Highway and water authorities have banks, dams and verges too steep for ride-on mowers and dangerous for people with strimmers. Their crews need a radio-controlled crawler mower whose operator stands on safe ground. It travels by van or trailer, works in wet grass and dust, and turns on the spot. Crews winch it up banks and lift it over walls with straps. With power off or the radio lost, it must stop and hold its place. If it rolls over, nothing heavy may break loose.

| Target | Value |
|---|---|
| Volume | 400 a year |
| Built cost | at most €4,000 |
| Mass | at most 140 kg |
| Width, length, height at work | at most 1,050, 1,100, 650 mm |
| Cutting width | at least 450 mm |
| Cutting height, set by radio | 25 to 130 mm, full range within 15 s |
| Slope, any heading | 45 degrees |
| Speed | at least 3.5 km/h |
| Rated power for travel | 1,500 W |
| Nominal ground pressure | at most 10 kPa |
| Bumps | 3 g |
| Radio range | 150 m |
| Working day | 6 h away from mains; stops to replenish energy at most 5 min each |
| Depot charger | 24 V, 10 A |
| Winch | 1,100 N, by an eye 25 mm wide on a 10 mm pin |
| Thrown objects | ISO 5395 test |

# The design

**Loads from the bank**

1. I size for 156 kg, because that is what the pieces add up to (see the check). On 45 degrees the machine pulls downhill with 156.0 × 9.81 × sin 45 = 1,082 N. In a 3 g bump with half the machine on one wheel, that wheel takes 156.0 × 9.81 × 3 / 2 = 2,300 N.

**Where the energy comes from**

2. Six hours at an assumed mean of 3 kW is 18 kWh. Lithium packs at an assumed €300/kWh would cost €5,400, more than the whole machine may. Lead-acid for one hour would weigh 68 kg. So a 4.4 kW petrol engine turns the blade and a 1.5 kW generator, and a small 24 V battery covers peaks.

3. The engine stands on the deck, with the blade on its crankshaft. An engine fixed to the frame would need a drive that follows the deck 130 mm down and 82 forward. The price is lifting 40 kg, and a blade that turns whenever the engine runs. So a radio-operated clutch with a spring-applied brake must replace the blade's adapter; its size, and whether the engine's flywheel is heavy enough without the blade, are to be worked out.

**Tracks and their drives**

4. Each track runs round a raised sprocket and two ground idlers. A drive at idler height would put its motor, which reaches 120 mm inside the side plate, in the deck's way. Tracks 150 wide on 690 between idler axes give 1,530 N / (2 × 0.150 × 0.690) = 7.4 kPa. The 610 frame, two tracks and 10 mm gaps make 930 wide.

5. The track's cords run at a radius of 105, so each sprocket needs 541 × 0.105 = 57 N m on the bank, and about 62 with rolling resistance. A 750 W motor at 3,600 rpm gives 2.0 N m; through 36:1 at 94% that is 67. One track alone would need about 124, just over the 120 peak, so on the steepest bank both must pull. Eleven teeth on 60 pitch at 100 rpm give 3.96 km/h. Without power, each motor's spring-applied brake must hold 57 / 36 = 1.6 N m; its torque is still to be specified.

6. Track tension of 2,200 N loads the outer gearbox bearing, a 6206, with 2,200 × 93 / 51 = 4,010 N, against a static rating near 11 kN. Ground wheels run on two 6204 each, on fixed axles. The front idlers have 26 mm of take-up left.

**A frame that resists the tracks' twist**

7. Each side plate is one 4 mm S355 blank, folded into top flange, web, shelf and outer beam cheek. Wheels stand 87 mm outside the web, so 2,300 N twists it with 200 N m. Channels welded inside the web make closed boxes, which lead this to an 80 × 40 rear tube. Behind the rear gussets the plate alone carries the inner cheek's half of an idler's load: 1,150 N × 49 mm over 120 mm of 4 mm plate, taken as evenly spread, gives 176 MPa of 355. The idler's axle lies behind that strip, so its rear end sees more: the peak is to be worked out, and may call for a gusset there.

8. Two bowed 30 mm square tubes pass beside and above the engine and serve for lifting. Half the weight, about 765 N, near the middle of one rail gives about 80 MPa of 235 at a drilled section.

**Keeping the deck level**

9. A deck hinged at one end would tilt about 19 degrees over 130 mm. Instead it hangs from four equal 180 mm arms, joined by tie rods and a cross tube. Two actuators push at 60 mm radius. Raised, each holds 396 × 179 / 58 / 2 = 610 N; lowered, nose down on 45 degrees, 396 × 176 / 46 / 2 = 758 N, and 2,270 N at 3 g, of 2,500. The weight of the clutch and of a stronger generator (see the check) may use up that margin, so the actuators must be recalculated with both. Their 50 mm at 4 mm/s takes 12.5 s. Self-locking screws hold the height.

10. Each 8 mm push screw bends under 1,235 N × 22.6 mm = 27.9 N m, or 555 MPa, hence class 12.9. Slots in the deck's lugs let it ride up 20 mm over ground.

**Cutting and charging**

11. The 500 mm blade clears the deck's side walls by 13.5 mm. Its tips run at 73 m/s at 2,800 rpm. Steel flaps close both ends yet let grass in. Pulleys of 95 and 63 turn the generator at 4,200 rpm.

**Electrics above the mud**

12. Two 12 V, 24 Ah batteries lie ahead of the rear tube. Drivers, contactor and control board sit above and behind that tube, in a box with a sealed lid and two fans. The aerial stands on the lid, outside the steel. The stop button releases the contactor and earths the ignition; a tilt sensor does the latter beyond 50 degrees.

13. Leads to the deck hang in loops with about 290 mm between ties, which move from 108 to 202 mm apart. Lid leads make a half turn beside the hinge.

**Making 400 a year**

- Plates, deck, hood and box: laser-cut, folded and welded, then powder-coated. This needs no press tools, which serves the cost aim.
- Rails: rolled tube. Posts and cross tubes: sawn.
- Wheels in grey iron, sprockets in ductile iron: sand-cast with draft and machined only at hubs. 2,400 wheels a year repay patterns.
- Axles, pins, spacers and pulleys: turned.
- Blade: wear plate, folded, ground and balanced.
- Engine, generator, gear motors, actuators, tracks, bearings and electrics, except the control board: bought.

**Assembly**

1. Weld and coat the frame; ream the pivots in line after welding.
2. Fit lamps, lift lever, gear motors and cranks.
3. Fit wheels, tensioners and sprockets.
4. Fit actuators, tie rods and batteries.
5. Build deck, generator, engine and blade on a bench; raise them from below and bolt them to the arms.
6. Pull on the tracks with idlers slid in; tension them.
7. Fit the electrics and lid; tie the loops.

**Service**

- Tracks are tensioned by threaded rods and nuts, from outside and inside the beams.
- A new belt needs the blade and its adapter, later its clutch, off.

**Check against the brief**

- Volume: the chosen processes suit 400 a year; welding and assembly hours are to be worked out.
- Cost: not costed; to be priced against €4,000 before release. Folded sheet, sand castings and bought drives serve it.
- Mass: missed. Frame and box 40.7, tracks 17, wheels and sprockets 20, gear motors 14.5, engine 14, deck 26.4, batteries 13, lift and electrics 10.4: 156.0 kg. Aluminium wheels, a lithium battery and a lighter frame must save 16.0 kg and what the clutch and a stronger generator add; strength and cost are to be worked out.
- Size: met; 930 wide, about 965 long with the deck lowered and forward, 587 high.
- Cutting width: met, 500.
- Cutting height: met, 20 to 150 in 12.5 s.
- Slope: to be tested. With the deck fully raised, the mass centre is an estimated 262 high and 329 ahead of the rear idlers, and fuel and oil take off 0.7 degrees: nose up it stands to atan(329 / 262) less 0.7, or 51 degrees, which a tilt test must confirm. With the rear idlers 74 mm further forward, in tracks two links shorter, it would tip at 45. Grip, turning on the spot, level and on the bank, the tracks' hold on their sprockets, over 66 degrees where the shorter ones would give 80, and the engine's lubrication at this tilt are to be tested.
- Speed: met with a charged battery, 3.96 km/h; missed uphill at low charge, about 2.4 of 3.5, which a stronger generator must mend.
- Travel power: met by the motors, 2 × 750 W; the generator alone does not sustain it, so this too needs the stronger one.
- Ground pressure: met, 7.4 kPa nominal.
- Bumps: to be tested. On a 45 degree bank at 3 g the deck sways an estimated 6.5 mm of the 6.6 free, too close for an estimate: shallower channels inside the webs, uprights and stringers alike, must add room. Raised, it has only 7 mm to the battery tray, so the full float is missing there.
- Radio range: to be tested.
- Working day: to be tested. At full load, with an assumed 0.4 kg/kWh, the 1.2 litre tank lasts about half an hour. That means about 12 refills; if one takes over 5 minutes with a hot engine, the tank must grow. Full climbing draws 86 A against 54 A generated, which empties the battery within 45 minutes, or at most 3.96 × 45 / 60 = 3.0 km uphill without a break; lead-acid gives less than its rated 24 Ah at 32 A, so the true time is to be measured. Up and down in turn takes about (86 + 7) / 2 = 47 A; whether the battery recharges fast enough on the way down is to be tested. At low charge, when its supply falls below 23 V, the control board slows the climbing tracks, which take 79 of the 86 A, to about 3.96 × (54 − 7) / 79 = 2.4 km/h. Generating fully also leaves the blade under 2.9 kW, and a stronger generator leaves it less; whether that still mows is to be tested.
- Charger: met by a 24 V, 10 A socket.
- Wet grass and dust: not shown. The fans' grilles open straight into the electrics' box; they need filters and splash hoods, which aren't drawn yet, then a spray and dust test.
- Winch: met; the lugs stand 28 apart, and one alone sees 1,100 × 22 / 384 = 63 MPa. The front tube that carries them, taken as hinged at its ends, sees 550 × 259 / 1,230 = 116, both of 235.
- Stopping the blade by radio: missed. Without the clutch and brake of point 3 it turns whenever the engine runs.
- Thrown objects, stopping and holding on radio or power loss, roll-over: to be tested. Upside down, a battery clamp 4 mm thick would already see 196 MPa of 235, and 588 at 3 g. So it is 8 mm thick: 588 / 4 = 147.

The model below does not yet contain the blade clutch, the mass saving, the stronger generator, the shallower channels, or the fans' filters and splash hoods. It cannot be released without them.

design.py (build123d, millimetres) builds the pieces and their assembly, and ends with product, the parts list, where each made piece names the folder of its shop programs. Its other words: bodies: what moves as one, the first standing still; joins: how the copies of a body hold; joints: a tree, each at 0 in the pose drawn; stops: copies that meet at the end of a range; loops: pins that close a linkage; couples: gears, screws, belts and cables; cables: drawn only; order: each copy with the way it comes from, and how far; show: about six seconds of the product at work; yearly: how many are made in a year; spec: the ratings, loads, sizes and flows of such a product; drives: what moves each axis; tools: tool points with their payload. Part 1 of 5:

FILE: design.py
"""Radio-controlled crawler mower: a petrol engine turns the blade and a generator, two gear motors drive the tracks, two actuators lift the deck.
x points to the machine's right, y forward, z up; the origin lies on the ground under the middle wheels."""

import math

from build123d import *


SIDES = (-1, 1)  # left, right
THIN, LIGHT, SHEET, PLATE, THICK = 1.5, 2, 3, 4, 6  # sheet thicknesses; each is bent to an inner radius of one thickness
GAP, EYE_GAP = 0.8, 0.3  # side play at pivots on welded parts, and beside an actuator's rear eye

# Tracks and wheels
TRACK_X, TRACK_W, TRACK_PITCH, TRACK_LINKS = 390, 150, 60, 34
BAND_T, CORD_H, PAD_H, TREAD_H = 11, 7, 1.5, 14  # band; its cords above the running face; tread pads and bars above the band
TREAD_X, TREAD_TAPER, GROOVE_W, TREAD_START = 44, 21, 20, 14
TREAD_HALF = [(-27, -9), (-17, -9), (-16, -19), (-9, -19), (-6, -9), (10, 1), (27, 1)]  # half the top of a zigzag bar
HORN_X, HORN_H, HORN_FOOT, HORN_TIP = 24, 26, (18, 30), (9, 17)
POCKET_W, POCKET_L, POCKET_H = 16, 32, 9.3  # for the sprocket's teeth, between the steel core bars; the cords and the wheels run beside them
CROSS_L, CROSS_RIB, CROSS_ANGLE = 28, 1.2, 32  # the moulded cross over each pocket
IDLER_R, ROLLER_R, WHEEL_W = 80, 70, 28
FRONT_IDLER_Y, REAR_IDLER_Y = 295, -395  # the rear idlers stand at the ends of their slots; the front ones take up the track
IDLER_Z, ROLLER_Z = TREAD_H + BAND_T + IDLER_R, TREAD_H + BAND_T + ROLLER_R
WHEEL_RIM, WHEEL_WEB, WHEEL_RIBS, RIB_T, RIB_H = 8, 6, 6, 5, 9
HUB_D, HUB_W, HUB_BORE, HUB_FOOT = 58, 50, 41, 15
BEARING_D, BEARING_W, AXLE_D, RACE_D, SEAT_D = 47, 14, 20, 28.6, 46.98  # 6204-2RS and its N7 seat
SLEEVE_D, SLEEVE_BORE, AXLE_TAP, AXLE_DRILL, AXLE_PLAY = 27, 20.4, 23, 28, 0.02
WHEEL_SHIM = (10.5, 28, 1)  # a wheel goes into its beam with 2 of play; shims of 0.5 to 1.5, chosen to suit, fill it
DRAFT, CAST_FILLET = 2, 2.5
SPROCKET_Y, SPROCKET_Z, SPROCKET_R, SPROCKET_TEETH = -195, 277, 98, 11
SPROCKET_RIM, SPROCKET_W, SPOKES, SPOKE_W, SPOKE_T = 15, 22, 4, 26, 12
TOOTH_H, TOOTH_ROOT, TOOTH_TIP, TOOTH_W, TOOTH_FILLET = 9, 23, 12, 12, 2
BOSS_D, BOSS_IN, BOSS_OUT = 50, 28, 14  # the sprocket's hub, each way from its middle plane
SHAFT_D, KEY_W, KEY_H, KEY_SEAT, KEYWAY, KEY_PLAY = 25, 8, 7, 4, 3.3, 0.08  # DIN 6885 key on the gear output and the crankshaft

# Side plates and track beams
FRAME_X, FRAME_TOP, FRAME_FRONT, FRAME_REAR = 305, 330, 332, -357
LIP_X, LIP_Z, MEMBER_Z, NOSE_CHAMFER = 265, 283, 266, 14
THROAT_Y, THROAT_Z, THROAT_R = 200, 180, 20
HEEL_Z = (155, 185)  # the web's rear edge slopes out to the beam between these heights
BEAM_X, BEAM_TOP, BEAM_LOW, BEAM_END, SHELF_END, BEAM_NOSE = 430, 143, 70, 350, 312, 31
BEAM_TAIL = 74  # the beams reach so much further back than forward, which keeps the machine from tipping nose up
CHEEK_X = 2 * TRACK_X - BEAM_X
WINDOW_W, WINDOW_L, WINDOW_Y = 34, 135, 192
SLOT_Y, SLOT_L, M10_HOLE, M8_HOLE, M6_HOLE, M5_HOLE, M4_HOLE = 288, 78, 11, 9, 6.6, 5.5, 4.5
SPARE_HOLES = [(130, 166), (99, 166)]
GUSSET_Y, GUSSET_W, GUSSET_H, GUSSET_TOE = 185, 62, 74, 6
LUG_Y, LUG_W, LUG_H, ROD_OUT, ROD_DROP = 209, 26, 36, 14, 8
PUSHER_L, PUSHER_TAIL, PUSHER_OUT, PUSHER_H, ROD_L = 24, 13, 22, 28, 125
MEMBER_W, MEMBER_H, MEMBER_EDGE = 40, 80, 4  # the rear member, a tube with a wall of 2
MEMBER_FRONT, MEMBER_LOW = FRAME_REAR + MEMBER_W, FRAME_TOP - MEMBER_H
STRINGER_LOW, STRINGER_W, UPRIGHT_W, UPRIGHT_TOP, CHANNEL_H = 153, 50, 40, 318, 26  # channels welded inside each web
UPRIGHT_Y = (174, -106, MEMBER_FRONT + UPRIGHT_W / 2)  # behind the throat, beside the gear case, against the rear member

# Rails and hood
RAIL, RAIL_WALL, RAIL_EDGE, RAIL_R, RAIL_Y, RAIL_TOP = 30, 2, 3, 780, -80, 587
RAIL_X, RAIL_Z = FRAME_X - RAIL / 2, RAIL_TOP - RAIL_R
NOSE_Y, NOSE_LOW, TAIL_Y = FRAME_FRONT + RAIL, 293, -335
TIE_ANGLES, TIE_HOLE, TIE_FOOT, TIE_BORE = (16, 2, -13), 6, 3.5, 11  # from the top of the bow
HOOD_SINK, HOOD_LIP, HOOD_ROLL, HOOD_END = 2.5, 20, (17, 33.6), 8
HOOD_HALF, HOOD_Y = FRAME_X - RAIL, NOSE_Y - 2
VENT_W, VENT_L, VENT_PITCH = 6, 42, 15.5
VENT_ROWS = [(20.6, 135, 7), (25.8, 60, 8), (31, 30, 4)]  # angle from the top of the bow, first slot, slots a side
LAMP_X, LAMP_Z, LAMP_WINDOW, LAMP_SIZE, LAMP_LENS, LAMP_SCREWS = 158, 382, (131, 65), (126, 57), 6, 40
CROSS_TUBE, HITCH_X, HITCH_R, HITCH_DROP = 25, 16, 12, 22
CROSS_TUBE_Y = HOOD_Y - THIN - CROSS_TUBE / 2
LAMP_BACK = CROSS_TUBE_Y - CROSS_TUBE / 2
LAMP_FRONT, REFLECTOR_T, LAMP_RIM = HOOD_Y - LAMP_BACK - LAMP_LENS / 2, 6, 1.5
LAMP_SCREW_Z, LAMP_TAP, BRACKET_W, BRACKET_LOW, BRACKET_EDGE = 366, 12, 64, 300, 12

# Rear box and lid
BOX_HALF, BOX_FRONT, BOX_REAR, BOX_KNEE, BOX_RISE = 255, -320, -485, -360, 16
KNUCKLE_D, KNUCKLE_L, HINGE_D, HINGE_BORE, HINGE_X = 10, 12, 6, 6.2, 150
HINGE_Y, HINGE_Z = BOX_FRONT + KNUCKLE_D / 2, 514.5
LID_SLOPE, LID_SKIRT, LID_GAP, LID_REAR_GAP, LID_SWING = 10, 20, 1.5, 3, 105
SEAL_T, SEAL_W, SEAL_GAP, SEAL_LAP = 4, 9, 2.7, 1  # the shut lid squeezes its seal to the gap, by a third
REST_X, REST_H, REST_FOOT, REST_REACH, REST_W = 135, 30, 20, 20, 8  # the shut lid lands on two rests, inside its seal
STAY_X, STAY_Y, STAY_LUG, STAY_ARM, STAY_L = -120, -352, 17, 45, 106  # the stay's place, its lugs' height, the upper one's way from the hinge, its tube and rod
STAY_TUBE, STAY_ROD, STAY_EYE, STAY_EYE_R, STAY_LUG_HOLE = 10, 6, 6, 7, 6.5
FAN_Y, FAN_Z, FAN_S, FAN_T, FAN_PITCH = -405, 419, 92, 25, 82.5
GRILLE_RINGS, GRILLE_BAR = [(38, 44), (27, 33), (13, 22)], 6
CONDUIT_Y, CONDUIT_Z, GROMMET_HOLE, CONDUIT_D = -338, 482, 20, 10
GLAND_PORTS = [(s * x, z) for x, z in ((217, 418), (200, 446), (231, 446), (85, 476)) for s in SIDES]  # motors; generator, starter; earth strap, loom; battery
GLAND_D, GLAND_HOLE, GLAND_BORE, GLAND_H, GLAND_THREAD, GLAND_FLATS, GLAND_NUT = 16, 16.2, 10.2, 23, 7, 19, (22, 5)  # M16 x 1.5
DRAIN_X, DRAIN_BACK, DRAIN_D = 235, 14, 6
LATCH_X, LATCH_Z, LATCH_RIVETS, LATCH_PIVOT, BAIL_PIVOT, BAIL_L, BAIL_HANG = 150, 446, (-14, -46), 7, (-9, 5), 37.5, 176  # shut, a bail draws its catch down by 0.75
CATCH_Z, CATCH_RIVETS, RIVET_D, RIVET_HOLE = 481, 10, 3, 3.3
SOCKET_X, SOCKET_Z, SOCKET_HOLE, SOCKET_SCREWS = 84, 397, 22, 40
THROTTLE_X, THROTTLE_Z, THROTTLE_SCREWS, THROTTLE_PIVOT, THROTTLE_L, THROTTLE_LEAN = -215, 484, 46, 22, 76, 17
BOWDEN_BEND, BOWDEN_X, BOWDEN_LOW = 8, -160, 255  # the throttle cable's bends, in diameters, and the loop that the sinking deck draws out
STOP_AT, SELECTOR_AT, ISOLATOR_AT, AERIAL_AT, TOGGLE_AT = (60, -122), (148, -55), (156, -108), (186, -148), (228, -85)  # on the lid, from its hinge
ROCKER_AT, ROCKER_CUT, METER_AT, METER_CUT = (-29, -61), (22, 36), (64, -64), (57, 28)
PANEL_HOLE, AERIAL_HOLE, TOGGLE_HOLE = 22.3, 12.3, 6.2

# Inside the box, and the batteries
GEAR_PLATE_Z, GEAR_PLATE_HALF, GEAR_PLATE_EDGE = 355, 222, 8
DRIVER_AT, DRIVER_SIZE, DRIVER_HOLES = [(-165, -438), (165, -438)], (104, 68), (94, 50)
CONTACTOR_AT, REGULATOR_AT, RECEIVER_AT, EARTH_BAR_AT = (54, -352), (-176, -352), (-62, -363), (-46, -334)
FUSE_AT, GENERATOR_FUSE_AT, CHARGE_FUSE_AT, BOARD_FUSE_AT = (150, -338), (150, -365), (86, -422), (86, -392)
CONTACTOR_HOLES, FUSE_HOLES, CHARGE_FUSE_HOLES, REGULATOR_HOLES, RECEIVER_HOLES, EARTH_BAR_HOLES, FOOT_T = 56, 76, 34, 78, 54, 116, 3
BOARD_AT, BOARD_SIZE, BOARD_HOLES, BOARD_MIDDLE, BOARD_T, STANDOFF_H = (-23, -430), (164, 100), (154, 90), (-10, -5), 1.6, 10
PLUGS = {"left fan": (-62, 42), "left driver": (-48, 42), "receiver": (-32, 42), "lid": (-8, 42), "contactor": (16, 42), "engine": (30, 42), "right driver": (46, 42), "right fan": (61, 42),
         "left conduit": (-54, -43), "right conduit": (-30, -43), "supply": (58, -42)}  # on the board
BATTERY_SIZE, BATTERY_Z, BATTERY_PLAY, POLE_Y, POLE_UP, POLE_W, POLE_H = (181, 77, 170), 253, 3, 70, 25, 12, 8  # they lie flat just over the raised deck, poles outward
CLAMP_SPACER, CLAMP_PAD, CLAMP_GAP = (12, 6.4, 30), (20, 6), 4  # the clamp is drawn down on spacers, and squeezes its foam by a third
TRAY_LIP, TRAY_FLANGE, CLAMP_Y, CLAMP_W, CLAMP_T, CLAMP_ROD = 280, 26, -262, 22, 8, 60
TRAY_HALF, TRAY_FRONT = BATTERY_SIZE[2] + 1.5 * BATTERY_PLAY, MEMBER_FRONT + BATTERY_SIZE[0] + 2 * BATTERY_PLAY  # inside
BATTERY_Y, CLAMP_Z, CLAMP_X = (MEMBER_FRONT + TRAY_FRONT) / 2, BATTERY_Z + BATTERY_SIZE[1] + CLAMP_GAP, TRAY_HALF + TRAY_FLANGE - CLAMP_W / 2
TRAY_TOP = CLAMP_Z - CLAMP_SPACER[2]

# Gear motors: z runs outward from the side plate
MOTOR_UP, LAY_UP, CASE_H, CASE_BOSS, MOTOR_D, MOTOR_FLANGE, FLANGE_Z = 80, 49, 42, 56, 108, 114, (-17, 6)
CASE_R, CASE_PILOT, CASE_RIBS = (50, 40, 11), 58, (30, 150, 210, 270, 330)  # round output, layshaft and pinion; the spigot that sits in the side plate; the ribs' angles
CASE_BEARING, PILOT_BEARING, CASE_SEAL, SEAL_LIP = (30, 62, 16), (20, 47, 14), (30, 42, 5), 1.5  # 6206, 6204, and a seal whose lip is so much smaller than its shaft
MOTOR_L, BRAKE_D, BRAKE_L, STATOR_D, ROTOR_D, STACK_Z = 83, 74, 24, 100, 58, (-84, -34)
CASE_BOLTS = [(-51, -4), (51, -4), (-32, -44), (32, -44)]
FIRST_STAGE, SECOND_STAGE, GLAND_LEAN = 6, 6, 60
NOTCH_W, NOTCH_R = 118, 17

# Deck lift
PIVOT_Y, CRANK_Y, PIVOT_Z, PIVOT_D = 283, -10, 303, 12
PIVOT_BOSS_D, PIVOT_BOSS_L, PIVOT_EDGE = 24, 12, 0.5  # the boss inside each inner lever and crank, and the pivot holes' lead-in
LEVER_LEAN, PUSH_R, BAR_R, BAR_D, BAR_WALL = 14, 60, 110, 20, 2
STROKE = 50  # between the actuators' end switches: it swings the levers 50 degrees, and sets the cut from 150 to 20
ARM_L, ARM_DROOP, ARM_END_R, LEVER_R, LEVER_TOP_R = 180, 7, 14, 18, 15
PIVOT_TUBE_D, PIVOT_TUBE_X, BUSH_D, BUSH_L, BUSH_FLANGE, BUSH_WALL = 20, (258.5, 306.5), 14, 12, 20, 1  # the wrapped bushes are sold oversize for this H7 bore
OUTER_X = PIVOT_TUBE_X[1] + BUSH_WALL + GAP + THICK / 2
INNER_X = PIVOT_TUBE_X[0] - BUSH_WALL - GAP - THICK / 2
PIN_HEAD, PIN_HEAD_H, PIN_PLAY, PIN_TAIL = 24, 3, 0.05, 3
DECK_PIN, DECK_PIN_BORE, DECK_PIN_HEAD, DECK_BUSH = 12, 8.5, (22, 4), (16, 8)  # a sleeve bolted to each arm, and the ISO 2795 bush that turns on it
DECK_FLOAT, SLOT_PLAY, LIP_RELIEF = 20, 1, 18  # the deck can ride up on its bushes in slots
DECK_PIN_L = DECK_BUSH[1] + EYE_GAP
HANGER_X = INNER_X - (THICK + DECK_PIN_L) / 2
CLIPS = {12: (10, 20, 1.2), 6: (4, 9, 0.7)}  # DIN 6799 by shaft: groove, outside, thickness
ACTUATOR_X, ACTUATOR_Y, ACTUATOR_Z, EYE_W, EYE_HOLE, EAR_R = 285, 80, 361, 16, 8.2, 11
ACTUATOR_TUBE, ACTUATOR_ROD, ACTUATOR_MOTOR, ACTUATOR_UP, ACTUATOR_NOSE = 33, 20, 40, 40, 142
PUSH_SHOULDER, EAR_SHOULDER, SHOULDER_THREAD, SHOULDER_HEAD, SHIM = 70, 25, 11, (13, 5.5), (8.1, 14, 1)  # ISO 7379 shoulder screws, 8 across
FORK_W, FORK_SLOT, FORK_REACH, FORK_L, FORK_NOSE, FORK_BARREL = 16, 8, 32, 48, 10, 12  # DIN 71752 G8 x 32
TIE_ROD_L, SPACER_D, SPACER_BORE = 225, 14, 9

# Deck, engine and generator
DECK_TOP, DECK_LOW, DECK_HALF, DECK_HALF_L, BLADE_Y = 244, 136, 266, 370, -15
DECK_LIP, DECK_LIP_ANGLE, DECK_CORNER, DECK_HOLE = 34, 35, 10, 48
DECK_T, DECK_RAMP = 2.5, (70, 30)  # the walls' front corners rise like a sledge's
RIB_DEPTH, RIB_HALF, RIB_Y, RIB_CORNER = 45, 112, (236, 112, -112), 6  # ribs under the generator and round the engine's foot
FLAPS, FLAP_PITCH, FLAP_W, FLAP_T, FLAP_H, FLAP_EYE, FLAP_CURL = 7, 75, 74, 2, 86, 6.4, 285
FLAP_Y, FLAP_Z, FLAP_ROD_D, FLAP_ROD_L, FLAP_GAP, FLAP_NECK = 353, 225, 8, 560, 6, 12
FLAP_TUBE_D, FLAP_TUBE_WALL, FLAP_TUBE_L = 12, 1.5, 2 * (DECK_HALF - DECK_T)
HANGER_W = 50
ENGINE_PCD, ENGINE_LIFT, POST_D, CRANK_L, SHOULDER_L = 203, 40, 24, 80, 4  # vertical-shaft engine's foot: four M8 on 203
ENGINE_Z = DECK_TOP + ENGINE_LIFT
BLADE_L, BLADE_W, BLADE_T, BLADE_Z, BLADE_BOLTS, BLADE_TURN = 500, 60, 4, 150, 64, 35
EDGE_L, EDGE_ANGLE, EDGE_LAND = 130, 25, 0.4
BLADE_DISH, BLADE_STEP, BLADE_BEND, WING_L, WING_W, WING_ANGLE = 15, (52, 96), 12, 84, 20, 30  # the raised middle, and a wing behind each edge
ADAPTER_D, ADAPTER_FLANGE, ADAPTER_FLANGE_H, ADAPTER_FILLET, SPIGOT_D, SPIGOT_H, SPIGOT_PLAY = 44, 82, 10, 1.5, 36, 3.5, 0.1
BELT_Z, BELT_W, BELT_H, BELT_PITCH_H, BELT_ANGLE, GROOVE_H = 263, 8.5, 8, 2, 36, 11  # XPZ, as bent; its datum width, and the ISO 4183 groove
BELT_TURN, BELT_CENTRES, BELT_SLACK, BELT_TAKE_UP = 27, 269, 24, 15  # the generator stands ahead of the engine, to the left, and slides each way
DRIVE_PULLEY, DRIVEN_PULLEY, PULLEY_W, PULLEY_HUB, DRIVEN_HUB, DRIVEN_H = 95, 63, 16, 44, 36, 28
GENERATOR_D, GENERATOR_H, GENERATOR_PCD, GENERATOR_PILOT, SOCKET_OUT = 110, 85, 90, 50, 66
GENERATOR_SHAFT, SMALL_KEY, SMALL_SEAT, SMALL_KEYWAY, SET_SCREW_Z = 15, 5, 3, 2.3, 12.5
BRIDGE_HALF, BRIDGE_FOOT, BRIDGE_L, BRIDGE_H, BRIDGE_BOLTS = 61, 92, 110, 50, (154, 44)
GUARD_HALF, GUARD_H, GUARD_Y, GUARD_ROOF, GUARD_FOOT, GUARD_BOLT = 57, 37, (-55, 225), 60, (82, 40), (70, 145)  # along the belt, from the crankshaft
SPROCKET_KEY, CRANK_KEY, CRANK_KEY_Z, GENERATOR_KEY, GENERATOR_KEY_Z = 32, 50, 37, 25, 270

# Service loops of the leads to the deck and the lid
LOOP_X, LOOP_Y, LOOP_Z, LOOP_BUNDLE = 212, -112, 360, 16  # the frame's ties, each round a pair of leads
LEAD_POST_Y, LEAD_POST_H, LEAD_POST_FOOT, TIE_EYE_R, TIE_RISES = -11, 161, 30, 9, (30, 90)  # the deck's ties, and how steeply the left and the right pair rise through them
LOOP_R, LOOP_LOW, DECK_RUN = 35, 260, 278  # the loop between the ties, which the sinking deck draws out
BOX_TIE_AT = (20, 433)  # in the box's front wall
LID_TIE_AT, TIE_LUG_H, HINGE_BUNDLE, HINGE_LOOP_X = (50, -30), 25, 18, -38  # under the lid, from its hinge; the four leads, and where they turn

# Fasteners by thread: pitch, across flats, bolt head, nut, nylon-insert nut
THREADS = {3: (0.5, 5.5, 2, 2.4, 4), 4: (0.7, 7, 2.8, 3.2, 5), 5: (0.8, 8, 3.5, 4.7, 6), 6: (1, 10, 4, 5.2, 7), 8: (1.25, 13, 5.3, 6.8, 9.2), 10: (1.5, 16, 6.4, 8.4, 11.4)}
PAN_HEADS = {3: (5.6, 2.4), 4: (8, 3.1), 5: (9.5, 3.7)}
WASHER, WIDE_WASHER, END_WASHER, BLADE_WASHER, M8_WASHER = (10.5, 20, 2), (10.5, 30, 2.5), (10.5, 36, 4), (10.5, 45, 4), (8.4, 16, 1.6)
WELD_NUT = (14, 6.4)  # DIN 928 M8

UP = (Align.CENTER, Align.CENTER, Align.MIN)
DOWN = (Align.CENTER, Align.CENTER, Align.MAX)


def sin(a):
    return math.sin(math.radians(a))


def cos(a):
    return math.cos(math.radians(a))


def tan(a):
    return math.tan(math.radians(a))


def polar(r, angle, centre=(0, 0)):
    return (centre[0] + r * cos(angle), centre[1] + r * sin(angle))


def grid(size):
    return [(a * size[0] / 2, b * size[1] / 2) for a in SIDES for b in SIDES]


def on_beam(e, y):
    """The machine's y of a place toward a beam's front end (1) or its longer rear end (-1)."""
    return e * y - (BEAM_TAIL if e < 0 else 0)


def bow(y, r):
    """Height at y of the circle of radius r about the rails' centre."""
    return RAIL_Z + math.sqrt(r * r - (y - RAIL_Y) ** 2)


def under_lid(y):
    """Height at y of the box's rim, which carries the lid's seal."""
    return HINGE_Z + (KNUCKLE_D / 2 - SEAL_GAP) / cos(LID_SLOPE) + (y - HINGE_Y) * tan(LID_SLOPE)


def runs(wheels):
    """The outward direction of each straight run of a belt round wheels (u, v, r), taken anticlockwise."""
    return [math.degrees(math.atan2(b[1] - a[1], b[0] - a[0]) - math.acos((a[2] - b[2]) / math.dist(a[:2], b[:2]))) for a, b in zip(wheels, wheels[1:] + wheels[:1])]


def belt_line(wheels, out=0):
    """The closed line that lies out beyond the wheels."""
    ways = runs(wheels)
    with BuildLine(mode=Mode.PRIVATE) as line:
        for k, (u, v, r) in enumerate(wheels):
            after = wheels[(k + 1) % len(wheels)]
            CenterArc((u, v), r + out, ways[k - 1], (ways[k] - ways[k - 1]) % 360)
            Line(polar(r + out, ways[k], (u, v)), polar(after[2] + out, ways[k], after[:2]))
    return line.wire()


def belt_station(wheels, out, s):
    """The point s along that line, from where it meets the first wheel, and the outward direction there."""
    ways = runs(wheels)
    for k, (u, v, r) in enumerate(wheels):
        after = wheels[(k + 1) % len(wheels)]
        arc = math.radians((ways[k] - ways[k - 1]) % 360) * (r + out)
        run = math.dist(polar(r, ways[k], (u, v)), polar(after[2], ways[k], after[:2]))
        if s <= arc:
            way = ways[k - 1] + math.degrees(s / (r + out))
            return polar(r + out, way, (u, v)), way
        if s <= arc + run:
            return polar(s - arc, ways[k] + 90, polar(r + out, ways[k], (u, v))), ways[k]
        s -= arc + run
    return belt_station(wheels, out, s)


def strip(plane, points, t, radii=None):
    """The section of a folded sheet, whose middle runs through points; radii are the inner ones."""
    with BuildSketch(plane, mode=Mode.PRIVATE) as section:
        with BuildLine():
            FilletPolyline(*points, radius=[r + t / 2 for r in radii or [t] * (len(points) - 2)])
        trace(line_width=t)
    return section.sketch


def turned(points):
    """The half section (r, z) of a round piece."""
    with BuildSketch(Plane.XZ, mode=Mode.PRIVATE) as section:
        Polygon(*points, align=None)
    return section.sketch


def circles(plane, discs):
    """The outline drawn tight round discs (u, v, r), taken anticlockwise."""
    return plane * Face(belt_line(discs))


# Places worked out from the sizes
TRACK_WHEELS = [(SPROCKET_Y, SPROCKET_Z, SPROCKET_R), (REAR_IDLER_Y, IDLER_Z, IDLER_R), (FRONT_IDLER_Y, IDLER_Z, IDLER_R)]
LINK = belt_line(TRACK_WHEELS, CORD_H).length / TRACK_LINKS
TOOTH_PHASE = belt_station(TRACK_WHEELS, CORD_H, TREAD_START + LINK / 2)[1]
WHEELS = [(FRONT_IDLER_Y, IDLER_Z), (0, ROLLER_Z), (REAR_IDLER_Y, IDLER_Z)]
BEAM_GAP = BEAM_X - CHEEK_X - 2 * PLATE
STACK_W = BEAM_GAP - 2 * WHEEL_SHIM[2]
AXLE_L, COLLAR_L = STACK_W - 0.5, (STACK_W - HUB_W) / 2
STRINGER_L = [front - rear - UPRIGHT_W for front, rear in zip(UPRIGHT_Y, UPRIGHT_Y[1:])]
PUSH, BAR, ARM = polar(PUSH_R, 90 - LEVER_LEAN), polar(BAR_R, 90 - LEVER_LEAN), polar(ARM_L, 180 + ARM_DROOP)  # from the pivot
PUSH_Z, HANG_Z = PIVOT_Z + PUSH[1], PIVOT_Z + ARM[1]
ACTUATOR_OUT = math.dist((ACTUATOR_Y, ACTUATOR_Z), (PIVOT_Y + PUSH[0], PUSH_Z))
ACTUATOR_IN = ACTUATOR_OUT - STROKE
ACTUATOR_TILT = math.degrees(math.asin((PUSH_Z - ACTUATOR_Z) / ACTUATOR_OUT))
SPACER_L = (OUTER_X - THICK / 2 - INNER_X - FORK_W / 2 - EYE_W) / 2 - GAP
FRONT_GRIP = OUTER_X - INNER_X + THICK + PIVOT_BOSS_L + GAP
REAR_GRIP = FRONT_GRIP - THICK
PIVOT_MOUTH = PIVOT_D + 2 * PIVOT_EDGE
HINGE_GRIP, STAY_GRIP = 2 * (KNUCKLE_L + GAP), SHEET + STAY_EYE + 2 * EYE_GAP
LID_TOP, LID_HALF = KNUCKLE_D / 2 + THIN, BOX_HALF + LID_GAP + THIN
LID_REAR = BOX_REAR - LID_REAR_GAP - THIN
PULLEYS = [(0, 0, DRIVE_PULLEY / 2), (0, BELT_CENTRES, DRIVEN_PULLEY / 2)]
BLADE_SEAT = BLADE_Z + BLADE_DISH
ADAPTER_L = BELT_Z - PULLEY_W / 2 - BLADE_SEAT - BLADE_T
ENGINE_BOLTS = [polar(ENGINE_PCD / 2, a + BELT_TURN) for a in (45, 135, 225, 315)]
BRIDGE_SLIDE = BELT_SLACK + BELT_TAKE_UP
BRIDGE_HOLES = [(x, y + BELT_CENTRES + BELT_TAKE_UP - BRIDGE_SLIDE / 2) for x, y in grid(BRIDGE_BOLTS)]  # across and along the belt
GUARD_HOLES = [(s * GUARD_BOLT[0], GUARD_BOLT[1]) for s in SIDES]
GENERATOR_BOLTS = [polar(GENERATOR_PCD / 2, a) for a in (45, 135, 225, 315)]
UNIT_SCREWS = [(x + u, y + v) for x, y in DRIVER_AT for u, v in grid(DRIVER_HOLES)] + [
    (x + s * pitch / 2, y) for (x, y), pitch in ((CONTACTOR_AT, CONTACTOR_HOLES), (FUSE_AT, FUSE_HOLES), (GENERATOR_FUSE_AT, FUSE_HOLES), (CHARGE_FUSE_AT, CHARGE_FUSE_HOLES), (BOARD_FUSE_AT, CHARGE_FUSE_HOLES),
                                                 (REGULATOR_AT, REGULATOR_HOLES), (RECEIVER_AT, RECEIVER_HOLES), (EARTH_BAR_AT, EARTH_BAR_HOLES)) for s in SIDES
]
BOARD_SCREWS = [*grid(BOARD_HOLES), BOARD_MIDDLE]
BOARD_POSTS = [(BOARD_AT[0] + u, BOARD_AT[1] + v) for u, v in BOARD_SCREWS]


# ---------------------------------------------------------------- Frame


def beam_outline(top):
    """Side view of a beam's cheek, with its round noses, axle hole and tensioning slots."""
    with BuildSketch(mode=Mode.PRIVATE) as outline:
        with Locations((-BEAM_TAIL / 2, BEAM_LOW + BEAM_NOSE)):
            SlotOverall(2 * BEAM_END + BEAM_TAIL, 2 * BEAM_NOSE)
        with Locations((-BEAM_TAIL / 2, (BEAM_LOW + top) / 2)):
            Rectangle(2 * SHELF_END + BEAM_TAIL, top - BEAM_LOW)
        with Locations((0, ROLLER_Z)):
            Circle(M10_HOLE / 2, mode=Mode.SUBTRACT)
        with Locations(*[(on_beam(s, SLOT_Y), IDLER_Z) for s in SIDES]):
            SlotOverall(SLOT_L, M10_HOLE, mode=Mode.SUBTRACT)
    return outline.sketch


def make_right_side_plate():
    """One blank: the upper member's channel, the web, the shelf over the wheels and the beam's outer cheek."""
    lip, web, cheek, top, shelf = LIP_X + PLATE / 2, FRAME_X - PLATE / 2, BEAM_X - PLATE / 2, FRAME_TOP - PLATE / 2, BEAM_TOP - PLATE / 2
    with BuildPart() as plate:
        extrude(strip(Plane.XZ, [(lip, LIP_Z), (lip, top), (web, top), (web, shelf), (cheek, shelf), (cheek, BEAM_LOW)], PLATE), amount=BEAM_TAIL - FRAME_REAR, both=True)
        with BuildSketch(Plane.YZ, mode=Mode.PRIVATE) as side:
            Polygon((MEMBER_FRONT, FRAME_TOP), (MEMBER_FRONT, MEMBER_LOW), (FRAME_REAR, MEMBER_LOW), (FRAME_REAR, HEEL_Z[1]), (on_beam(-1, SHELF_END), HEEL_Z[0]), (on_beam(-1, SHELF_END), BEAM_LOW), (SHELF_END, BEAM_LOW), (SHELF_END, THROAT_Z),
                    (THROAT_Y, THROAT_Z), (THROAT_Y, MEMBER_Z), (FRAME_FRONT - NOSE_CHAMFER, MEMBER_Z), (FRAME_FRONT, MEMBER_Z + NOSE_CHAMFER), (FRAME_FRONT, FRAME_TOP), align=None)
            fillet(side.vertices().filter_by(lambda v: abs(v.X - THROAT_Y) < 0.1), THROAT_R)
        inner = extrude(side.sketch, amount=TRACK_X, dir=(1, 0, 0), mode=Mode.PRIVATE)
        outer = extrude(Plane.YZ.offset(TRACK_X) * beam_outline(BEAM_TOP), amount=BEAM_X - TRACK_X, dir=(1, 0, 0), mode=Mode.PRIVATE)
        add(inner + outer, mode=Mode.INTERSECT)
        with BuildSketch(Plane.YZ.offset(FRAME_X - 2 * PLATE)):
            with Locations((SPROCKET_Y, SPROCKET_Z + MOTOR_UP)):
                RectangleRounded(NOTCH_W, NOTCH_W, NOTCH_R)
            with Locations((SPROCKET_Y, SPROCKET_Z)):
                Circle(CASE_PILOT / 2 + 0.25)
                with Locations(*CASE_BOLTS):
                    Circle(M8_HOLE / 2)
            with Locations(*SPARE_HOLES):
                Circle(M8_HOLE / 2)
        extrude(amount=3 * PLATE, mode=Mode.SUBTRACT)
        with Locations((FRAME_X - 2 * PLATE, SPROCKET_Y, FRAME_TOP)):
            Box(FRAME_X - LIP_X, NOTCH_W, NOTCH_W, align=(Align.MAX, Align.CENTER, Align.CENTER), mode=Mode.SUBTRACT)
        with BuildSketch(Plane.YZ):
            with Locations((PIVOT_Y, PIVOT_Z), (CRANK_Y, PIVOT_Z)):
                Circle(PIVOT_TUBE_D / 2 + 0.15)
        extrude(amount=FRAME_X, mode=Mode.SUBTRACT)
        with Locations(Pos(LIP_X, PIVOT_Y + ARM[0], LIP_Z) * Rot(0, 90, 0)):
            Cylinder(LIP_RELIEF, PLATE, align=UP, mode=Mode.SUBTRACT)  # room for the deck bolt's nut
        with BuildSketch(Plane.XY.offset(BEAM_TOP)):
            with Locations((TRACK_X, 0)):
                SlotOverall(WINDOW_L, WINDOW_W, rotation=90)
            with Locations(*[(TRACK_X, on_beam(s, SHELF_END)) for s in SIDES]):
                SlotOverall(2 * (SHELF_END - WINDOW_Y), WINDOW_W, rotation=90)
        extrude(amount=-PLATE, mode=Mode.SUBTRACT)
    return plate.part


def make_left_side_plate():
    with BuildPart() as plate:
        add(mirror(make_right_side_plate(), Plane.YZ, mode=Mode.PRIVATE))
    return plate.part


def make_inner_cheek():
    with BuildPart() as cheek:
        extrude(beam_outline(BEAM_TOP - PLATE), amount=PLATE)
    return cheek.part


def make_gusset():
    with BuildPart() as gusset:
        with BuildSketch():
            with BuildLine():
                Polyline((GUSSET_TOE, GUSSET_H), (0, GUSSET_H), (0, GUSSET_TOE), (GUSSET_TOE, 0), (GUSSET_W, 0), (GUSSET_W, GUSSET_TOE))
                RadiusArc((GUSSET_W, GUSSET_TOE), (GUSSET_TOE, GUSSET_H), GUSSET_H + GUSSET_TOE)
            make_face()
        extrude(amount=THICK / 2, both=True)
    return gusset.part


def make_tension_lug():
    with BuildPart() as lug:
        with BuildSketch() as outline:
            Rectangle(LUG_H, LUG_W, align=(Align.CENTER, Align.MIN))
            fillet(outline.vertices().group_by(Axis.Y)[-1], 3)
            with Locations((0, ROD_OUT)):
                Circle(M10_HOLE / 2, mode=Mode.SUBTRACT)
        extrude(amount=THICK / 2, both=True)
    return lug.part


def eye_plate(height, foot, r, hole, t):
    """A lug that stands on y = 0, with its hole at that height."""
    with BuildPart() as lug:
        with BuildSketch():
            with BuildLine():
                Polyline((-r, height), (-foot / 2, 0), (foot / 2, 0), (r, height))
                ThreePointArc((r, height), (0, height + r), (-r, height))
            make_face()
            with Locations((0, height)):
                Circle(hole / 2, mode=Mode.SUBTRACT)
        extrude(amount=t / 2, both=True)
    return lug.part


def make_actuator_lug():
    return eye_plate(ACTUATOR_Z - FRAME_TOP, 2 * EAR_R, EAR_R, EYE_HOLE, PLATE)


def make_hitch_lug():
    return eye_plate(HITCH_DROP, 2 * HITCH_R, HITCH_R, M10_HOLE, PLATE)


def make_lead_arm():
    """About its tie's hole; it stands on the side plate's top flange, at +x, and holds the deck's leads off motor and crank."""
    inner, outer, foot = LIP_X + 2 * PLATE - LOOP_X, FRAME_X - 2 * PLATE - LOOP_X, FRAME_TOP - LOOP_Z
    with BuildPart() as arm:
        with BuildSketch():
            add(circles(Plane.XY, [(0, 0, TIE_EYE_R), (inner, foot + 2, 2), (outer - 2, foot + 2, 2), (outer - TIE_EYE_R, foot / 2, TIE_EYE_R)]))
            Circle(TIE_HOLE / 2, mode=Mode.SUBTRACT)
        extrude(amount=THICK / 2, both=True)
    return arm.part


def make_rear_member():
    """A tube that ties the side plates together, and carries the box and the batteries."""
    with BuildPart() as member:
        with BuildSketch(Plane.YZ):
            RectangleRounded(MEMBER_W, MEMBER_H, MEMBER_EDGE)
            RectangleRounded(MEMBER_W - 2 * RAIL_WALL, MEMBER_H - 2 * RAIL_WALL, MEMBER_EDGE - RAIL_WALL, mode=Mode.SUBTRACT)
        extrude(amount=FRAME_X - LIGHT, both=True)
        with Locations((0, 0, -MEMBER_H / 2)):
            Cylinder(DRAIN_D / 2, RAIL_WALL, align=UP, mode=Mode.SUBTRACT)  # vent
    return member.part


def make_member_cap():
    with BuildPart() as cap:
        with BuildSketch():
            RectangleRounded(MEMBER_W, MEMBER_H, MEMBER_EDGE)
        extrude(amount=LIGHT)
    return cap.part


def channel(width, length):
    """Stands on its legs' edges at z = 0, and runs along y; welded to the web it makes a box, which takes the wheels' twist."""
    side, back = (width - LIGHT) / 2, CHANNEL_H - LIGHT / 2
    with BuildPart() as section:
        extrude(strip(Plane.XZ, [(-side, 0), (-side, back), (side, back), (side, 0)], LIGHT), amount=length / 2, both=True)
    return section.part


def make_upright():
    return channel(UPRIGHT_W, UPRIGHT_TOP - STRINGER_LOW)


def make_front_stringer():
    return channel(STRINGER_W, STRINGER_L[0])


def make_rear_stringer():
    return channel(STRINGER_W, STRINGER_L[1])


def square_tube(plane, size):
    with BuildSketch(plane, mode=Mode.PRIVATE) as section:
        RectangleRounded(size, size, RAIL_EDGE)
        RectangleRounded(size - 2 * RAIL_WALL, size - 2 * RAIL_WALL, RAIL_EDGE - RAIL_WALL, mode=Mode.SUBTRACT)
    return section.sketch


def mitre(y, inward):
    """The outer and inner corner of the mitre between the rail and the post whose outer face lies at y."""
    return (y, bow(y, RAIL_R)), (y + inward * RAIL, bow(y + inward * RAIL, RAIL_R - RAIL))


def mitre_angle(y, inward):
    outer, inner = mitre(y, inward)
    return math.degrees(math.atan2(outer[1] - inner[1], RAIL))


def make_rail():
    """Square tube, rolled to a bow about the x axis and mitred at both ends."""
    with BuildPart() as rail:
        revolve(square_tube(Plane.XZ.shift_origin((0, 0, RAIL_R - RAIL / 2)), RAIL).rotate(Axis.X, -45), Axis.X, 90)
        for y, inward in ((NOSE_Y, -1), (TAIL_Y, 1)):
            angle, (u, v) = mitre_angle(y, inward), mitre(y, inward)[0]
            split(bisect_by=Plane((0, u - RAIL_Y, v - RAIL_Z), z_dir=(0, inward * sin(angle), cos(angle))), keep=Keep.TOP)
        for angle in TIE_ANGLES:
            with Locations(Rot(-angle, 0, 0) * Pos(0, 0, RAIL_R - RAIL)):
                Cylinder(TIE_HOLE / 2, 4 * RAIL_WALL, mode=Mode.SUBTRACT)
    return rail.part


def post_length(y, inward, foot):
    return sum(z for _, z in mitre(y, inward)) / 2 - foot


def post(y, inward, foot):
    with BuildPart() as tube:
        extrude(square_tube(Plane.XY, RAIL), amount=post_length(y, inward, foot) + RAIL)
        angle = mitre_angle(y, inward)
        split(bisect_by=Plane((0, 0, post_length(y, inward, foot)), z_dir=(0, inward * sin(angle), cos(angle))), keep=Keep.BOTTOM)
    return tube.part


def make_front_post():
    return post(NOSE_Y, -1, NOSE_LOW)


def make_rear_post():
    return post(TAIL_Y, 1, FRAME_TOP)


def make_front_tube():
    with BuildPart() as tube:
        extrude(square_tube(Plane.YZ, CROSS_TUBE), amount=HOOD_HALF, both=True)
    return tube.part


def make_hood():
    """An upright face with the lamps' windows, a rolled top with three rows of slots, and a lip at the rear."""
    r, face, centre = RAIL_R - HOOD_SINK - THIN / 2, HOOD_Y - THIN / 2, (RAIL_Y, RAIL_Z)
    rear, front = HOOD_ROLL
    start = polar(r, 90 - front, centre)
    crease = (face, start[1] - (face - start[0]) * tan(front))
    crown = polar(r / cos((front - rear) / 2), 90 - (front + rear) / 2, centre)
    edge = polar(HOOD_END, 180 - rear, polar(r, 90 - rear, centre))
    with BuildPart() as hood:
        extrude(strip(Plane.YZ, [(face, NOSE_LOW), crease, crown, edge, polar(HOOD_LIP, 270 - rear, edge)], THIN, [THIN, r - THIN / 2, THIN]), amount=HOOD_HALF, both=True)
        with BuildSketch(Plane.XZ.offset(-HOOD_Y)):
            with Locations(*[(s * LAMP_X, LAMP_Z) for s in SIDES]):
                RectangleRounded(*LAMP_WINDOW, 5)
        extrude(amount=THIN, mode=Mode.SUBTRACT)
        for angle, first, count in VENT_ROWS:
            with BuildSketch(Plane((0, *polar(r, 90 - angle, centre)), (1, 0, 0), (0, sin(angle), cos(angle)))):
                with Locations(*[(s * (first + k * VENT_PITCH), 0) for s in SIDES for k in range(count)]):
                    SlotOverall(VENT_L, VENT_W, rotation=90)
            extrude(amount=2 * THIN, both=True, mode=Mode.SUBTRACT)
    return hood.part


def make_lamp_bracket():
    with BuildPart() as bracket:
        with BuildSketch() as outline:
            with Locations((0, BRACKET_EDGE)):
                Rectangle(BRACKET_W, LAMP_SCREW_Z - BRACKET_LOW + BRACKET_EDGE, align=(Align.CENTER, Align.MAX))
            fillet(outline.vertices().group_by(Axis.Y)[-1], 8)
            with GridLocations(LAMP_SCREWS, 0, 2, 1):
                Circle(M5_HOLE / 2, mode=Mode.SUBTRACT)
        extrude(amount=SHEET)
    return bracket.part


def sleeve(outside, bore, length, edge=0):
    with BuildPart() as tube:
        Cylinder(outside / 2, length, align=UP)
        Cylinder(bore / 2, length, align=UP, mode=Mode.SUBTRACT)
        if edge:
            chamfer(tube.edges().filter_by(GeomType.CIRCLE), edge)
    return tube.part


def make_pivot_tube():
    return sleeve(PIVOT_TUBE_D, BUSH_D, PIVOT_TUBE_X[1] - PIVOT_TUBE_X[0], 0.5)


def make_battery_tray():
    """Open at the rear, where it is welded to the rear member; its flanges take the clamp's rods."""
    side, floor, top, front = TRAY_HALF + LIGHT / 2, BATTERY_Z - LIGHT / 2, TRAY_TOP - LIGHT / 2, TRAY_FRONT + LIGHT / 2
    half = [(side, floor), (side, top), (TRAY_HALF + TRAY_FLANGE, top)]
    with BuildPart() as tray:
        extrude(strip(Plane.XZ.offset(-MEMBER_FRONT), [(-x, z) for x, z in reversed(half)] + half, LIGHT), amount=TRAY_FRONT - MEMBER_FRONT - 2 * LIGHT, dir=(0, 1, 0))
        extrude(strip(Plane.YZ, [(BATTERY_Y, floor), (front, floor), (front, TRAY_LIP)], LIGHT), amount=TRAY_HALF - 2 * LIGHT, both=True)
        with Locations(*[(s * CLAMP_X, CLAMP_Y, top) for s in SIDES]):
            Cylinder(M6_HOLE / 2, LIGHT, mode=Mode.SUBTRACT)
    return tray.part


def make_battery_clamp():
    with BuildPart() as clamp:
        with BuildSketch():
            SlotCenterToCenter(2 * CLAMP_X, CLAMP_W)
            with GridLocations(2 * CLAMP_X, 0, 2, 1):
                Circle(M6_HOLE / 2, mode=Mode.SUBTRACT)
        extrude(amount=CLAMP_T)
    return clamp.part

# ---------------------------------------------------------------- Rear box


def make_box_shell():
    """Front wall, floor and rear wall."""
    front, rear, floor = BOX_FRONT - THIN / 2, BOX_REAR + THIN / 2, FRAME_TOP + THIN / 2
    with BuildPart() as shell:
        extrude(strip(Plane.YZ, [(front, under_lid(BOX_FRONT - THIN)), (front, floor), (BOX_KNEE, floor), (rear, floor + BOX_RISE), (rear, under_lid(BOX_REAR))], THIN), amount=BOX_HALF - THIN, both=True)
        with BuildSketch(Plane.XZ.offset(-BOX_FRONT)):
            with Locations(*GLAND_PORTS):
                Circle(GLAND_HOLE / 2)
            with Locations(BOX_TIE_AT):
                Circle(TIE_HOLE / 2)
            with Locations((THROTTLE_X, THROTTLE_Z)), GridLocations(THROTTLE_SCREWS, 0, 2, 1):
                Circle(M4_HOLE / 2)
        extrude(amount=THIN, mode=Mode.SUBTRACT)
        with BuildSketch(Plane.XZ.offset(-BOX_REAR)):
            with Locations(*[(s * LATCH_X, LATCH_Z + up) for s in SIDES for up in LATCH_RIVETS]):
                Circle(RIVET_HOLE / 2)
            with Locations((SOCKET_X, SOCKET_Z)):
                Circle(SOCKET_HOLE / 2 + 0.15)
                with GridLocations(SOCKET_SCREWS, 0, 2, 1):
                    Circle(M4_HOLE / 2)
        extrude(amount=-THIN, mode=Mode.SUBTRACT)
        with BuildSketch(Plane((0, BOX_KNEE, floor), (1, 0, 0), (0, BOX_RISE, BOX_KNEE - rear))):
            with Locations(*[(s * DRAIN_X, -DRAIN_BACK) for s in SIDES]):
                Circle(DRAIN_D / 2)  # drains
        extrude(amount=THIN, both=True, mode=Mode.SUBTRACT)
    return shell.part


def make_box_end():
    """Closes the shell's end; its x and y are the machine's y and z."""
    with BuildPart() as end:
        with BuildSketch() as outline:
            Polygon((BOX_FRONT, under_lid(BOX_FRONT)), (BOX_REAR, under_lid(BOX_REAR)), (BOX_REAR, FRAME_TOP + BOX_RISE), (BOX_KNEE, FRAME_TOP), (BOX_FRONT, FRAME_TOP), align=None)
            fillet([outline.vertices().group_by(Axis.X)[k].sort_by(Axis.Y)[0] for k in (0, -1)], 2 * THIN)
            with Locations((CONDUIT_Y, CONDUIT_Z)):
                Circle(GROMMET_HOLE / 2, mode=Mode.SUBTRACT)
            with Locations((FAN_Y, FAN_Z)), GridLocations(FAN_PITCH, FAN_PITCH, 2, 2):
                Circle(M4_HOLE / 2, mode=Mode.SUBTRACT)
        extrude(amount=THIN)
        with BuildSketch(Plane.XY.shift_origin((FAN_Y, FAN_Z, 0))):
            for inner, outer in GRILLE_RINGS:
                Circle(outer)
                Circle(inner, mode=Mode.SUBTRACT)
            with PolarLocations(FAN_S / 4, 3, 90):
                Rectangle(FAN_S / 2, GRILLE_BAR, mode=Mode.SUBTRACT)
        extrude(amount=THIN, mode=Mode.SUBTRACT)
    return end.part


def make_gear_plate():
    """The level shelf in the box, tapped for the electrics, and open under the board and the drivers."""
    with BuildPart() as plate:
        with BuildSketch():
            with Locations((0, (BOX_FRONT + BOX_REAR) / 2)):
                Rectangle(2 * GEAR_PLATE_HALF, BOX_FRONT - BOX_REAR - 2 * THIN)
            for at, holes in [(BOARD_AT, BOARD_HOLES)] + [(at, DRIVER_HOLES) for at in DRIVER_AT]:
                with Locations(at):
                    RectangleRounded(holes[0] - 2 * GEAR_PLATE_EDGE, holes[1] - GEAR_PLATE_EDGE, GEAR_PLATE_EDGE, mode=Mode.SUBTRACT)
            with Locations((BOARD_POSTS[-1][0], BOARD_AT[1])):
                Rectangle(2 * GEAR_PLATE_EDGE, BOARD_HOLES[1])  # a bar for the board's middle post
        extrude(amount=-SHEET)
        with Locations(*UNIT_SCREWS):
            Hole(4 / 2)
        with Locations(*BOARD_POSTS):
            Hole(3 / 2)
    return plate.part


def make_lid_rest():
    """Its heel is welded to the rear wall, at x = 0, whose rim lies at y = 0; its finger bears the shut lid."""
    top = lambda x: SEAL_GAP / cos(LID_SLOPE) + (x + THIN) * tan(LID_SLOPE)
    inner, heel = REST_REACH - REST_W, REST_FOOT - REST_H
    with BuildPart() as rest:
        with BuildSketch():
            Polygon((0, -REST_H), (REST_W, -REST_H), (REST_REACH, heel), (REST_REACH, top(REST_REACH)), (inner, top(inner)), (inner, heel / 2), (0, heel), align=None)
        extrude(amount=SHEET / 2, both=True)
    return rest.part


def make_stay_lug():
    return eye_plate(STAY_LUG, 2 * STAY_EYE_R + 6, STAY_EYE_R, STAY_LUG_HOLE, SHEET)


def make_tie_lug():
    """Under the lid, for the tie of its leads."""
    return eye_plate(TIE_LUG_H, 2 * TIE_EYE_R + 6, TIE_EYE_R, TIE_HOLE, THIN)


def make_hinge_knuckle():
    return sleeve(KNUCKLE_D, HINGE_BORE, KNUCKLE_L)


def on_lid(y, z):
    """A point of the machine's side view, in the lid's own coordinates."""
    y, z = y - HINGE_Y, z - HINGE_Z
    return (y * cos(LID_SLOPE) + z * sin(LID_SLOPE), z * cos(LID_SLOPE) - y * sin(LID_SLOPE))


def make_lid():
    """About its hinge. The short front skirt meets the box just past upright, where the stay latches."""
    top, low, side, pin = LID_TOP - THIN / 2, LID_TOP - LID_SKIRT, LID_HALF - THIN / 2, KNUCKLE_D / 2
    stop = (pin + LID_TOP * cos(LID_SWING - LID_SLOPE)) / sin(LID_SWING - LID_SLOPE)
    back = lambda z, y=LID_REAR + THIN / 2: ((y - HINGE_Y + z * sin(LID_SLOPE)) / cos(LID_SLOPE), z)
    free = LID_TOP - 3 * THIN  # the skirts widen below their bends, to close the corners
    with BuildPart() as lid:
        extrude(strip(Plane.YZ, [(top, -stop), (top, top), back(top), back(low)], THIN), amount=LID_HALF - 3 * THIN, both=True)
        extrude(strip(Plane.XZ.offset(-pin + 2 * THIN), [(-side, low), (-side, top), (side, top), (side, low)], THIN), amount=pin - 2 * THIN - back(top)[0] - 2.5 * THIN)
        with BuildSketch(Plane.YZ.offset(LID_HALF - THIN), Plane.YZ.offset(-LID_HALF)):
            Polygon(back(free, LID_REAR), back(low, LID_REAR), (-LID_SKIRT, low), (-LID_SKIRT, free), align=None)
        extrude(amount=THIN, dir=(1, 0, 0))
        with BuildSketch(Plane.XY.offset(LID_TOP)):
            with Locations(STOP_AT, SELECTOR_AT, ISOLATOR_AT):
                Circle(PANEL_HOLE / 2)
            for at, d in ((AERIAL_AT, AERIAL_HOLE), (TOGGLE_AT, TOGGLE_HOLE)):
                with Locations(at):
                    Circle(d / 2)
            for at, size in ((ROCKER_AT, ROCKER_CUT), (METER_AT, METER_CUT)):
                with Locations(at):
                    Rectangle(*size)
        extrude(amount=-THIN, mode=Mode.SUBTRACT)
        with BuildSketch(Plane((0, *on_lid(LID_REAR, CATCH_Z)), (1, 0, 0), (0, cos(LID_SLOPE), -sin(LID_SLOPE)))):
            with GridLocations(2 * LATCH_X, 0, 2, 1), GridLocations(CATCH_RIVETS, 0, 2, 1):
                Circle(RIVET_HOLE / 2)
        extrude(amount=THIN, mode=Mode.SUBTRACT)
    return lid.part


def make_lid_seal():
    """Laps over the box's rim at the sides and the rear."""
    front, rear, half = on_lid(BOX_FRONT, under_lid(BOX_FRONT))[0], on_lid(BOX_REAR, under_lid(BOX_REAR))[0] - SEAL_LAP, BOX_HALF + SEAL_LAP
    with BuildPart() as seal:
        with BuildSketch():
            with Locations((0, (front + rear) / 2)):
                Rectangle(2 * half, front - rear)
                Rectangle(2 * (half - SEAL_W), front - rear - 2 * SEAL_W, mode=Mode.SUBTRACT)
        extrude(amount=-SEAL_T)
    return seal.part


def make_control_board():
    """Reads the receiver, commands the drivers, and switches lift, lamps, starter and ignition."""
    with BuildPart() as board:
        with BuildSketch():
            RectangleRounded(*BOARD_SIZE, 3)
            with Locations(*BOARD_SCREWS):
                Circle(3.2 / 2, mode=Mode.SUBTRACT)
        extrude(amount=BOARD_T)
    return board.part


# ---------------------------------------------------------------- Running gear


def wheel(r):
    """A ribbed casting, parted at z = 0, bored for two 6204 bearings."""
    lean, rim, hub, seat = tan(DRAFT), r - WHEEL_RIM, HUB_D / 2, HUB_W / 2 - BEARING_W
    half = [(r - WHEEL_W / 2 * lean, WHEEL_W / 2), (rim, WHEEL_W / 2), (rim - 1, WHEEL_WEB / 2), (hub + 2.5, WHEEL_WEB / 2), (hub + 2, HUB_FOOT),
            (hub, HUB_FOOT), (hub, HUB_W / 2), (SEAT_D / 2 + 0.5, HUB_W / 2), (SEAT_D / 2, HUB_W / 2 - 0.5), (SEAT_D / 2, seat), (HUB_BORE / 2, seat)]
    with BuildPart() as casting:
        revolve(turned([(r, 0), *half, *[(a, -z) for a, z in reversed(half)]]), Axis.Z)
        for angle in range(0, 360, 360 // WHEEL_RIBS):
            with BuildSketch(Plane(polar(hub, angle), polar(1, angle + 90), polar(1, angle))):
                Polygon(*drafted(RIB_T + 1, 2 * RIB_H), align=None)
            extrude(amount=rim - hub + 1)
        fillet(inside_corners(casting.part, hub + 1), CAST_FILLET)
    return casting.part


def inside_corners(casting, beyond):
    """The hollow edges that lie beyond this radius."""
    faces, hollow = casting.faces(), []
    for edge in casting.edges().filter_by(lambda e: math.hypot((e @ 0.5).X, (e @ 0.5).Y) > beyond):
        normals = [face.normal_at(edge @ 0.5) for face in faces if edge in face.edges()]
        if len(normals) == 2 and normals[0].dot(normals[1]) < 0.5 and casting.is_inside(edge @ 0.5 + (normals[0] - normals[1]) * 0.2):
            hollow.append(edge)
    return hollow


def drafted(width, height):
    """A section that narrows both ways from the parting."""
    tip = width / 2 - height / 2 * tan(2 * DRAFT)
    return [(width / 2, 0), (tip, height / 2), (-tip, height / 2), (-width / 2, 0), (-tip, -height / 2), (tip, -height / 2)]


def make_idler():
    return wheel(IDLER_R)


def make_middle_wheel():
    return wheel(ROLLER_R)


def make_sprocket():
    """A four-spoked casting, parted at z = 0; the long end of its hub points to the gear case, at -z."""
    lean, rim, hub = tan(DRAFT) * SPROCKET_W / 2, SPROCKET_R - SPROCKET_RIM, BOSS_D / 2
    with BuildPart() as tooth:
        for z in (-TOOTH_W / 2, 0, TOOTH_W / 2):
            less = abs(z) * tan(2 * DRAFT)
            with BuildSketch(Plane.XY.offset(z)) as flank:
                Polygon((SPROCKET_R - 4, less - TOOTH_ROOT / 2 - 2), (SPROCKET_R + TOOTH_H - less, less - TOOTH_TIP / 2), (SPROCKET_R + TOOTH_H - less, TOOTH_TIP / 2 - less), (SPROCKET_R - 4, TOOTH_ROOT / 2 + 2 - less), align=None)
                fillet(flank.vertices().group_by(Axis.X)[-1], 5 - less)
        loft(ruled=True)
    with BuildPart() as sprocket:
        revolve(turned([(rim + lean, SPROCKET_W / 2), (rim, 0), (rim + lean, -SPROCKET_W / 2), (SPROCKET_R - lean, -SPROCKET_W / 2), (SPROCKET_R, 0), (SPROCKET_R - lean, SPROCKET_W / 2)]), Axis.Z)
        revolve(turned([(SHAFT_D / 2, BOSS_OUT - 0.5), (SHAFT_D / 2, 0.5 - BOSS_IN), (SHAFT_D / 2 + 0.5, -BOSS_IN), (hub - BOSS_IN * tan(DRAFT), -BOSS_IN), (hub, 0), (hub - BOSS_OUT * tan(DRAFT), BOSS_OUT), (SHAFT_D / 2 + 0.5, BOSS_OUT)]), Axis.Z)
        for angle in range(0, 360, 360 // SPOKES):
            with BuildSketch(Plane(polar(hub - 6, angle), polar(1, angle + 90), polar(1, angle))):
                Polygon(*drafted(SPOKE_W, SPOKE_T), align=None)
            extrude(amount=rim - hub + 8)
        fillet(inside_corners(sprocket.part, hub - 2), CAST_FILLET)
        with PolarLocations(0, SPROCKET_TEETH):
            add(tooth.part)
        on_rim = sprocket.edges().filter_by(lambda e: abs(math.hypot((e @ 0.5).X, (e @ 0.5).Y) - SPROCKET_R) < 1)
        fillet(on_rim.filter_by(lambda e: 1 < abs((e @ 0.5).Z) < TOOTH_W / 2 + 1), TOOTH_FILLET)
        with Locations((0, 0, BOSS_OUT)):
            Box(SHAFT_D / 2 + KEYWAY, KEY_W + KEY_PLAY, BOSS_IN + BOSS_OUT, align=(Align.MIN, Align.CENTER, Align.MAX), mode=Mode.SUBTRACT)
    return sprocket.part
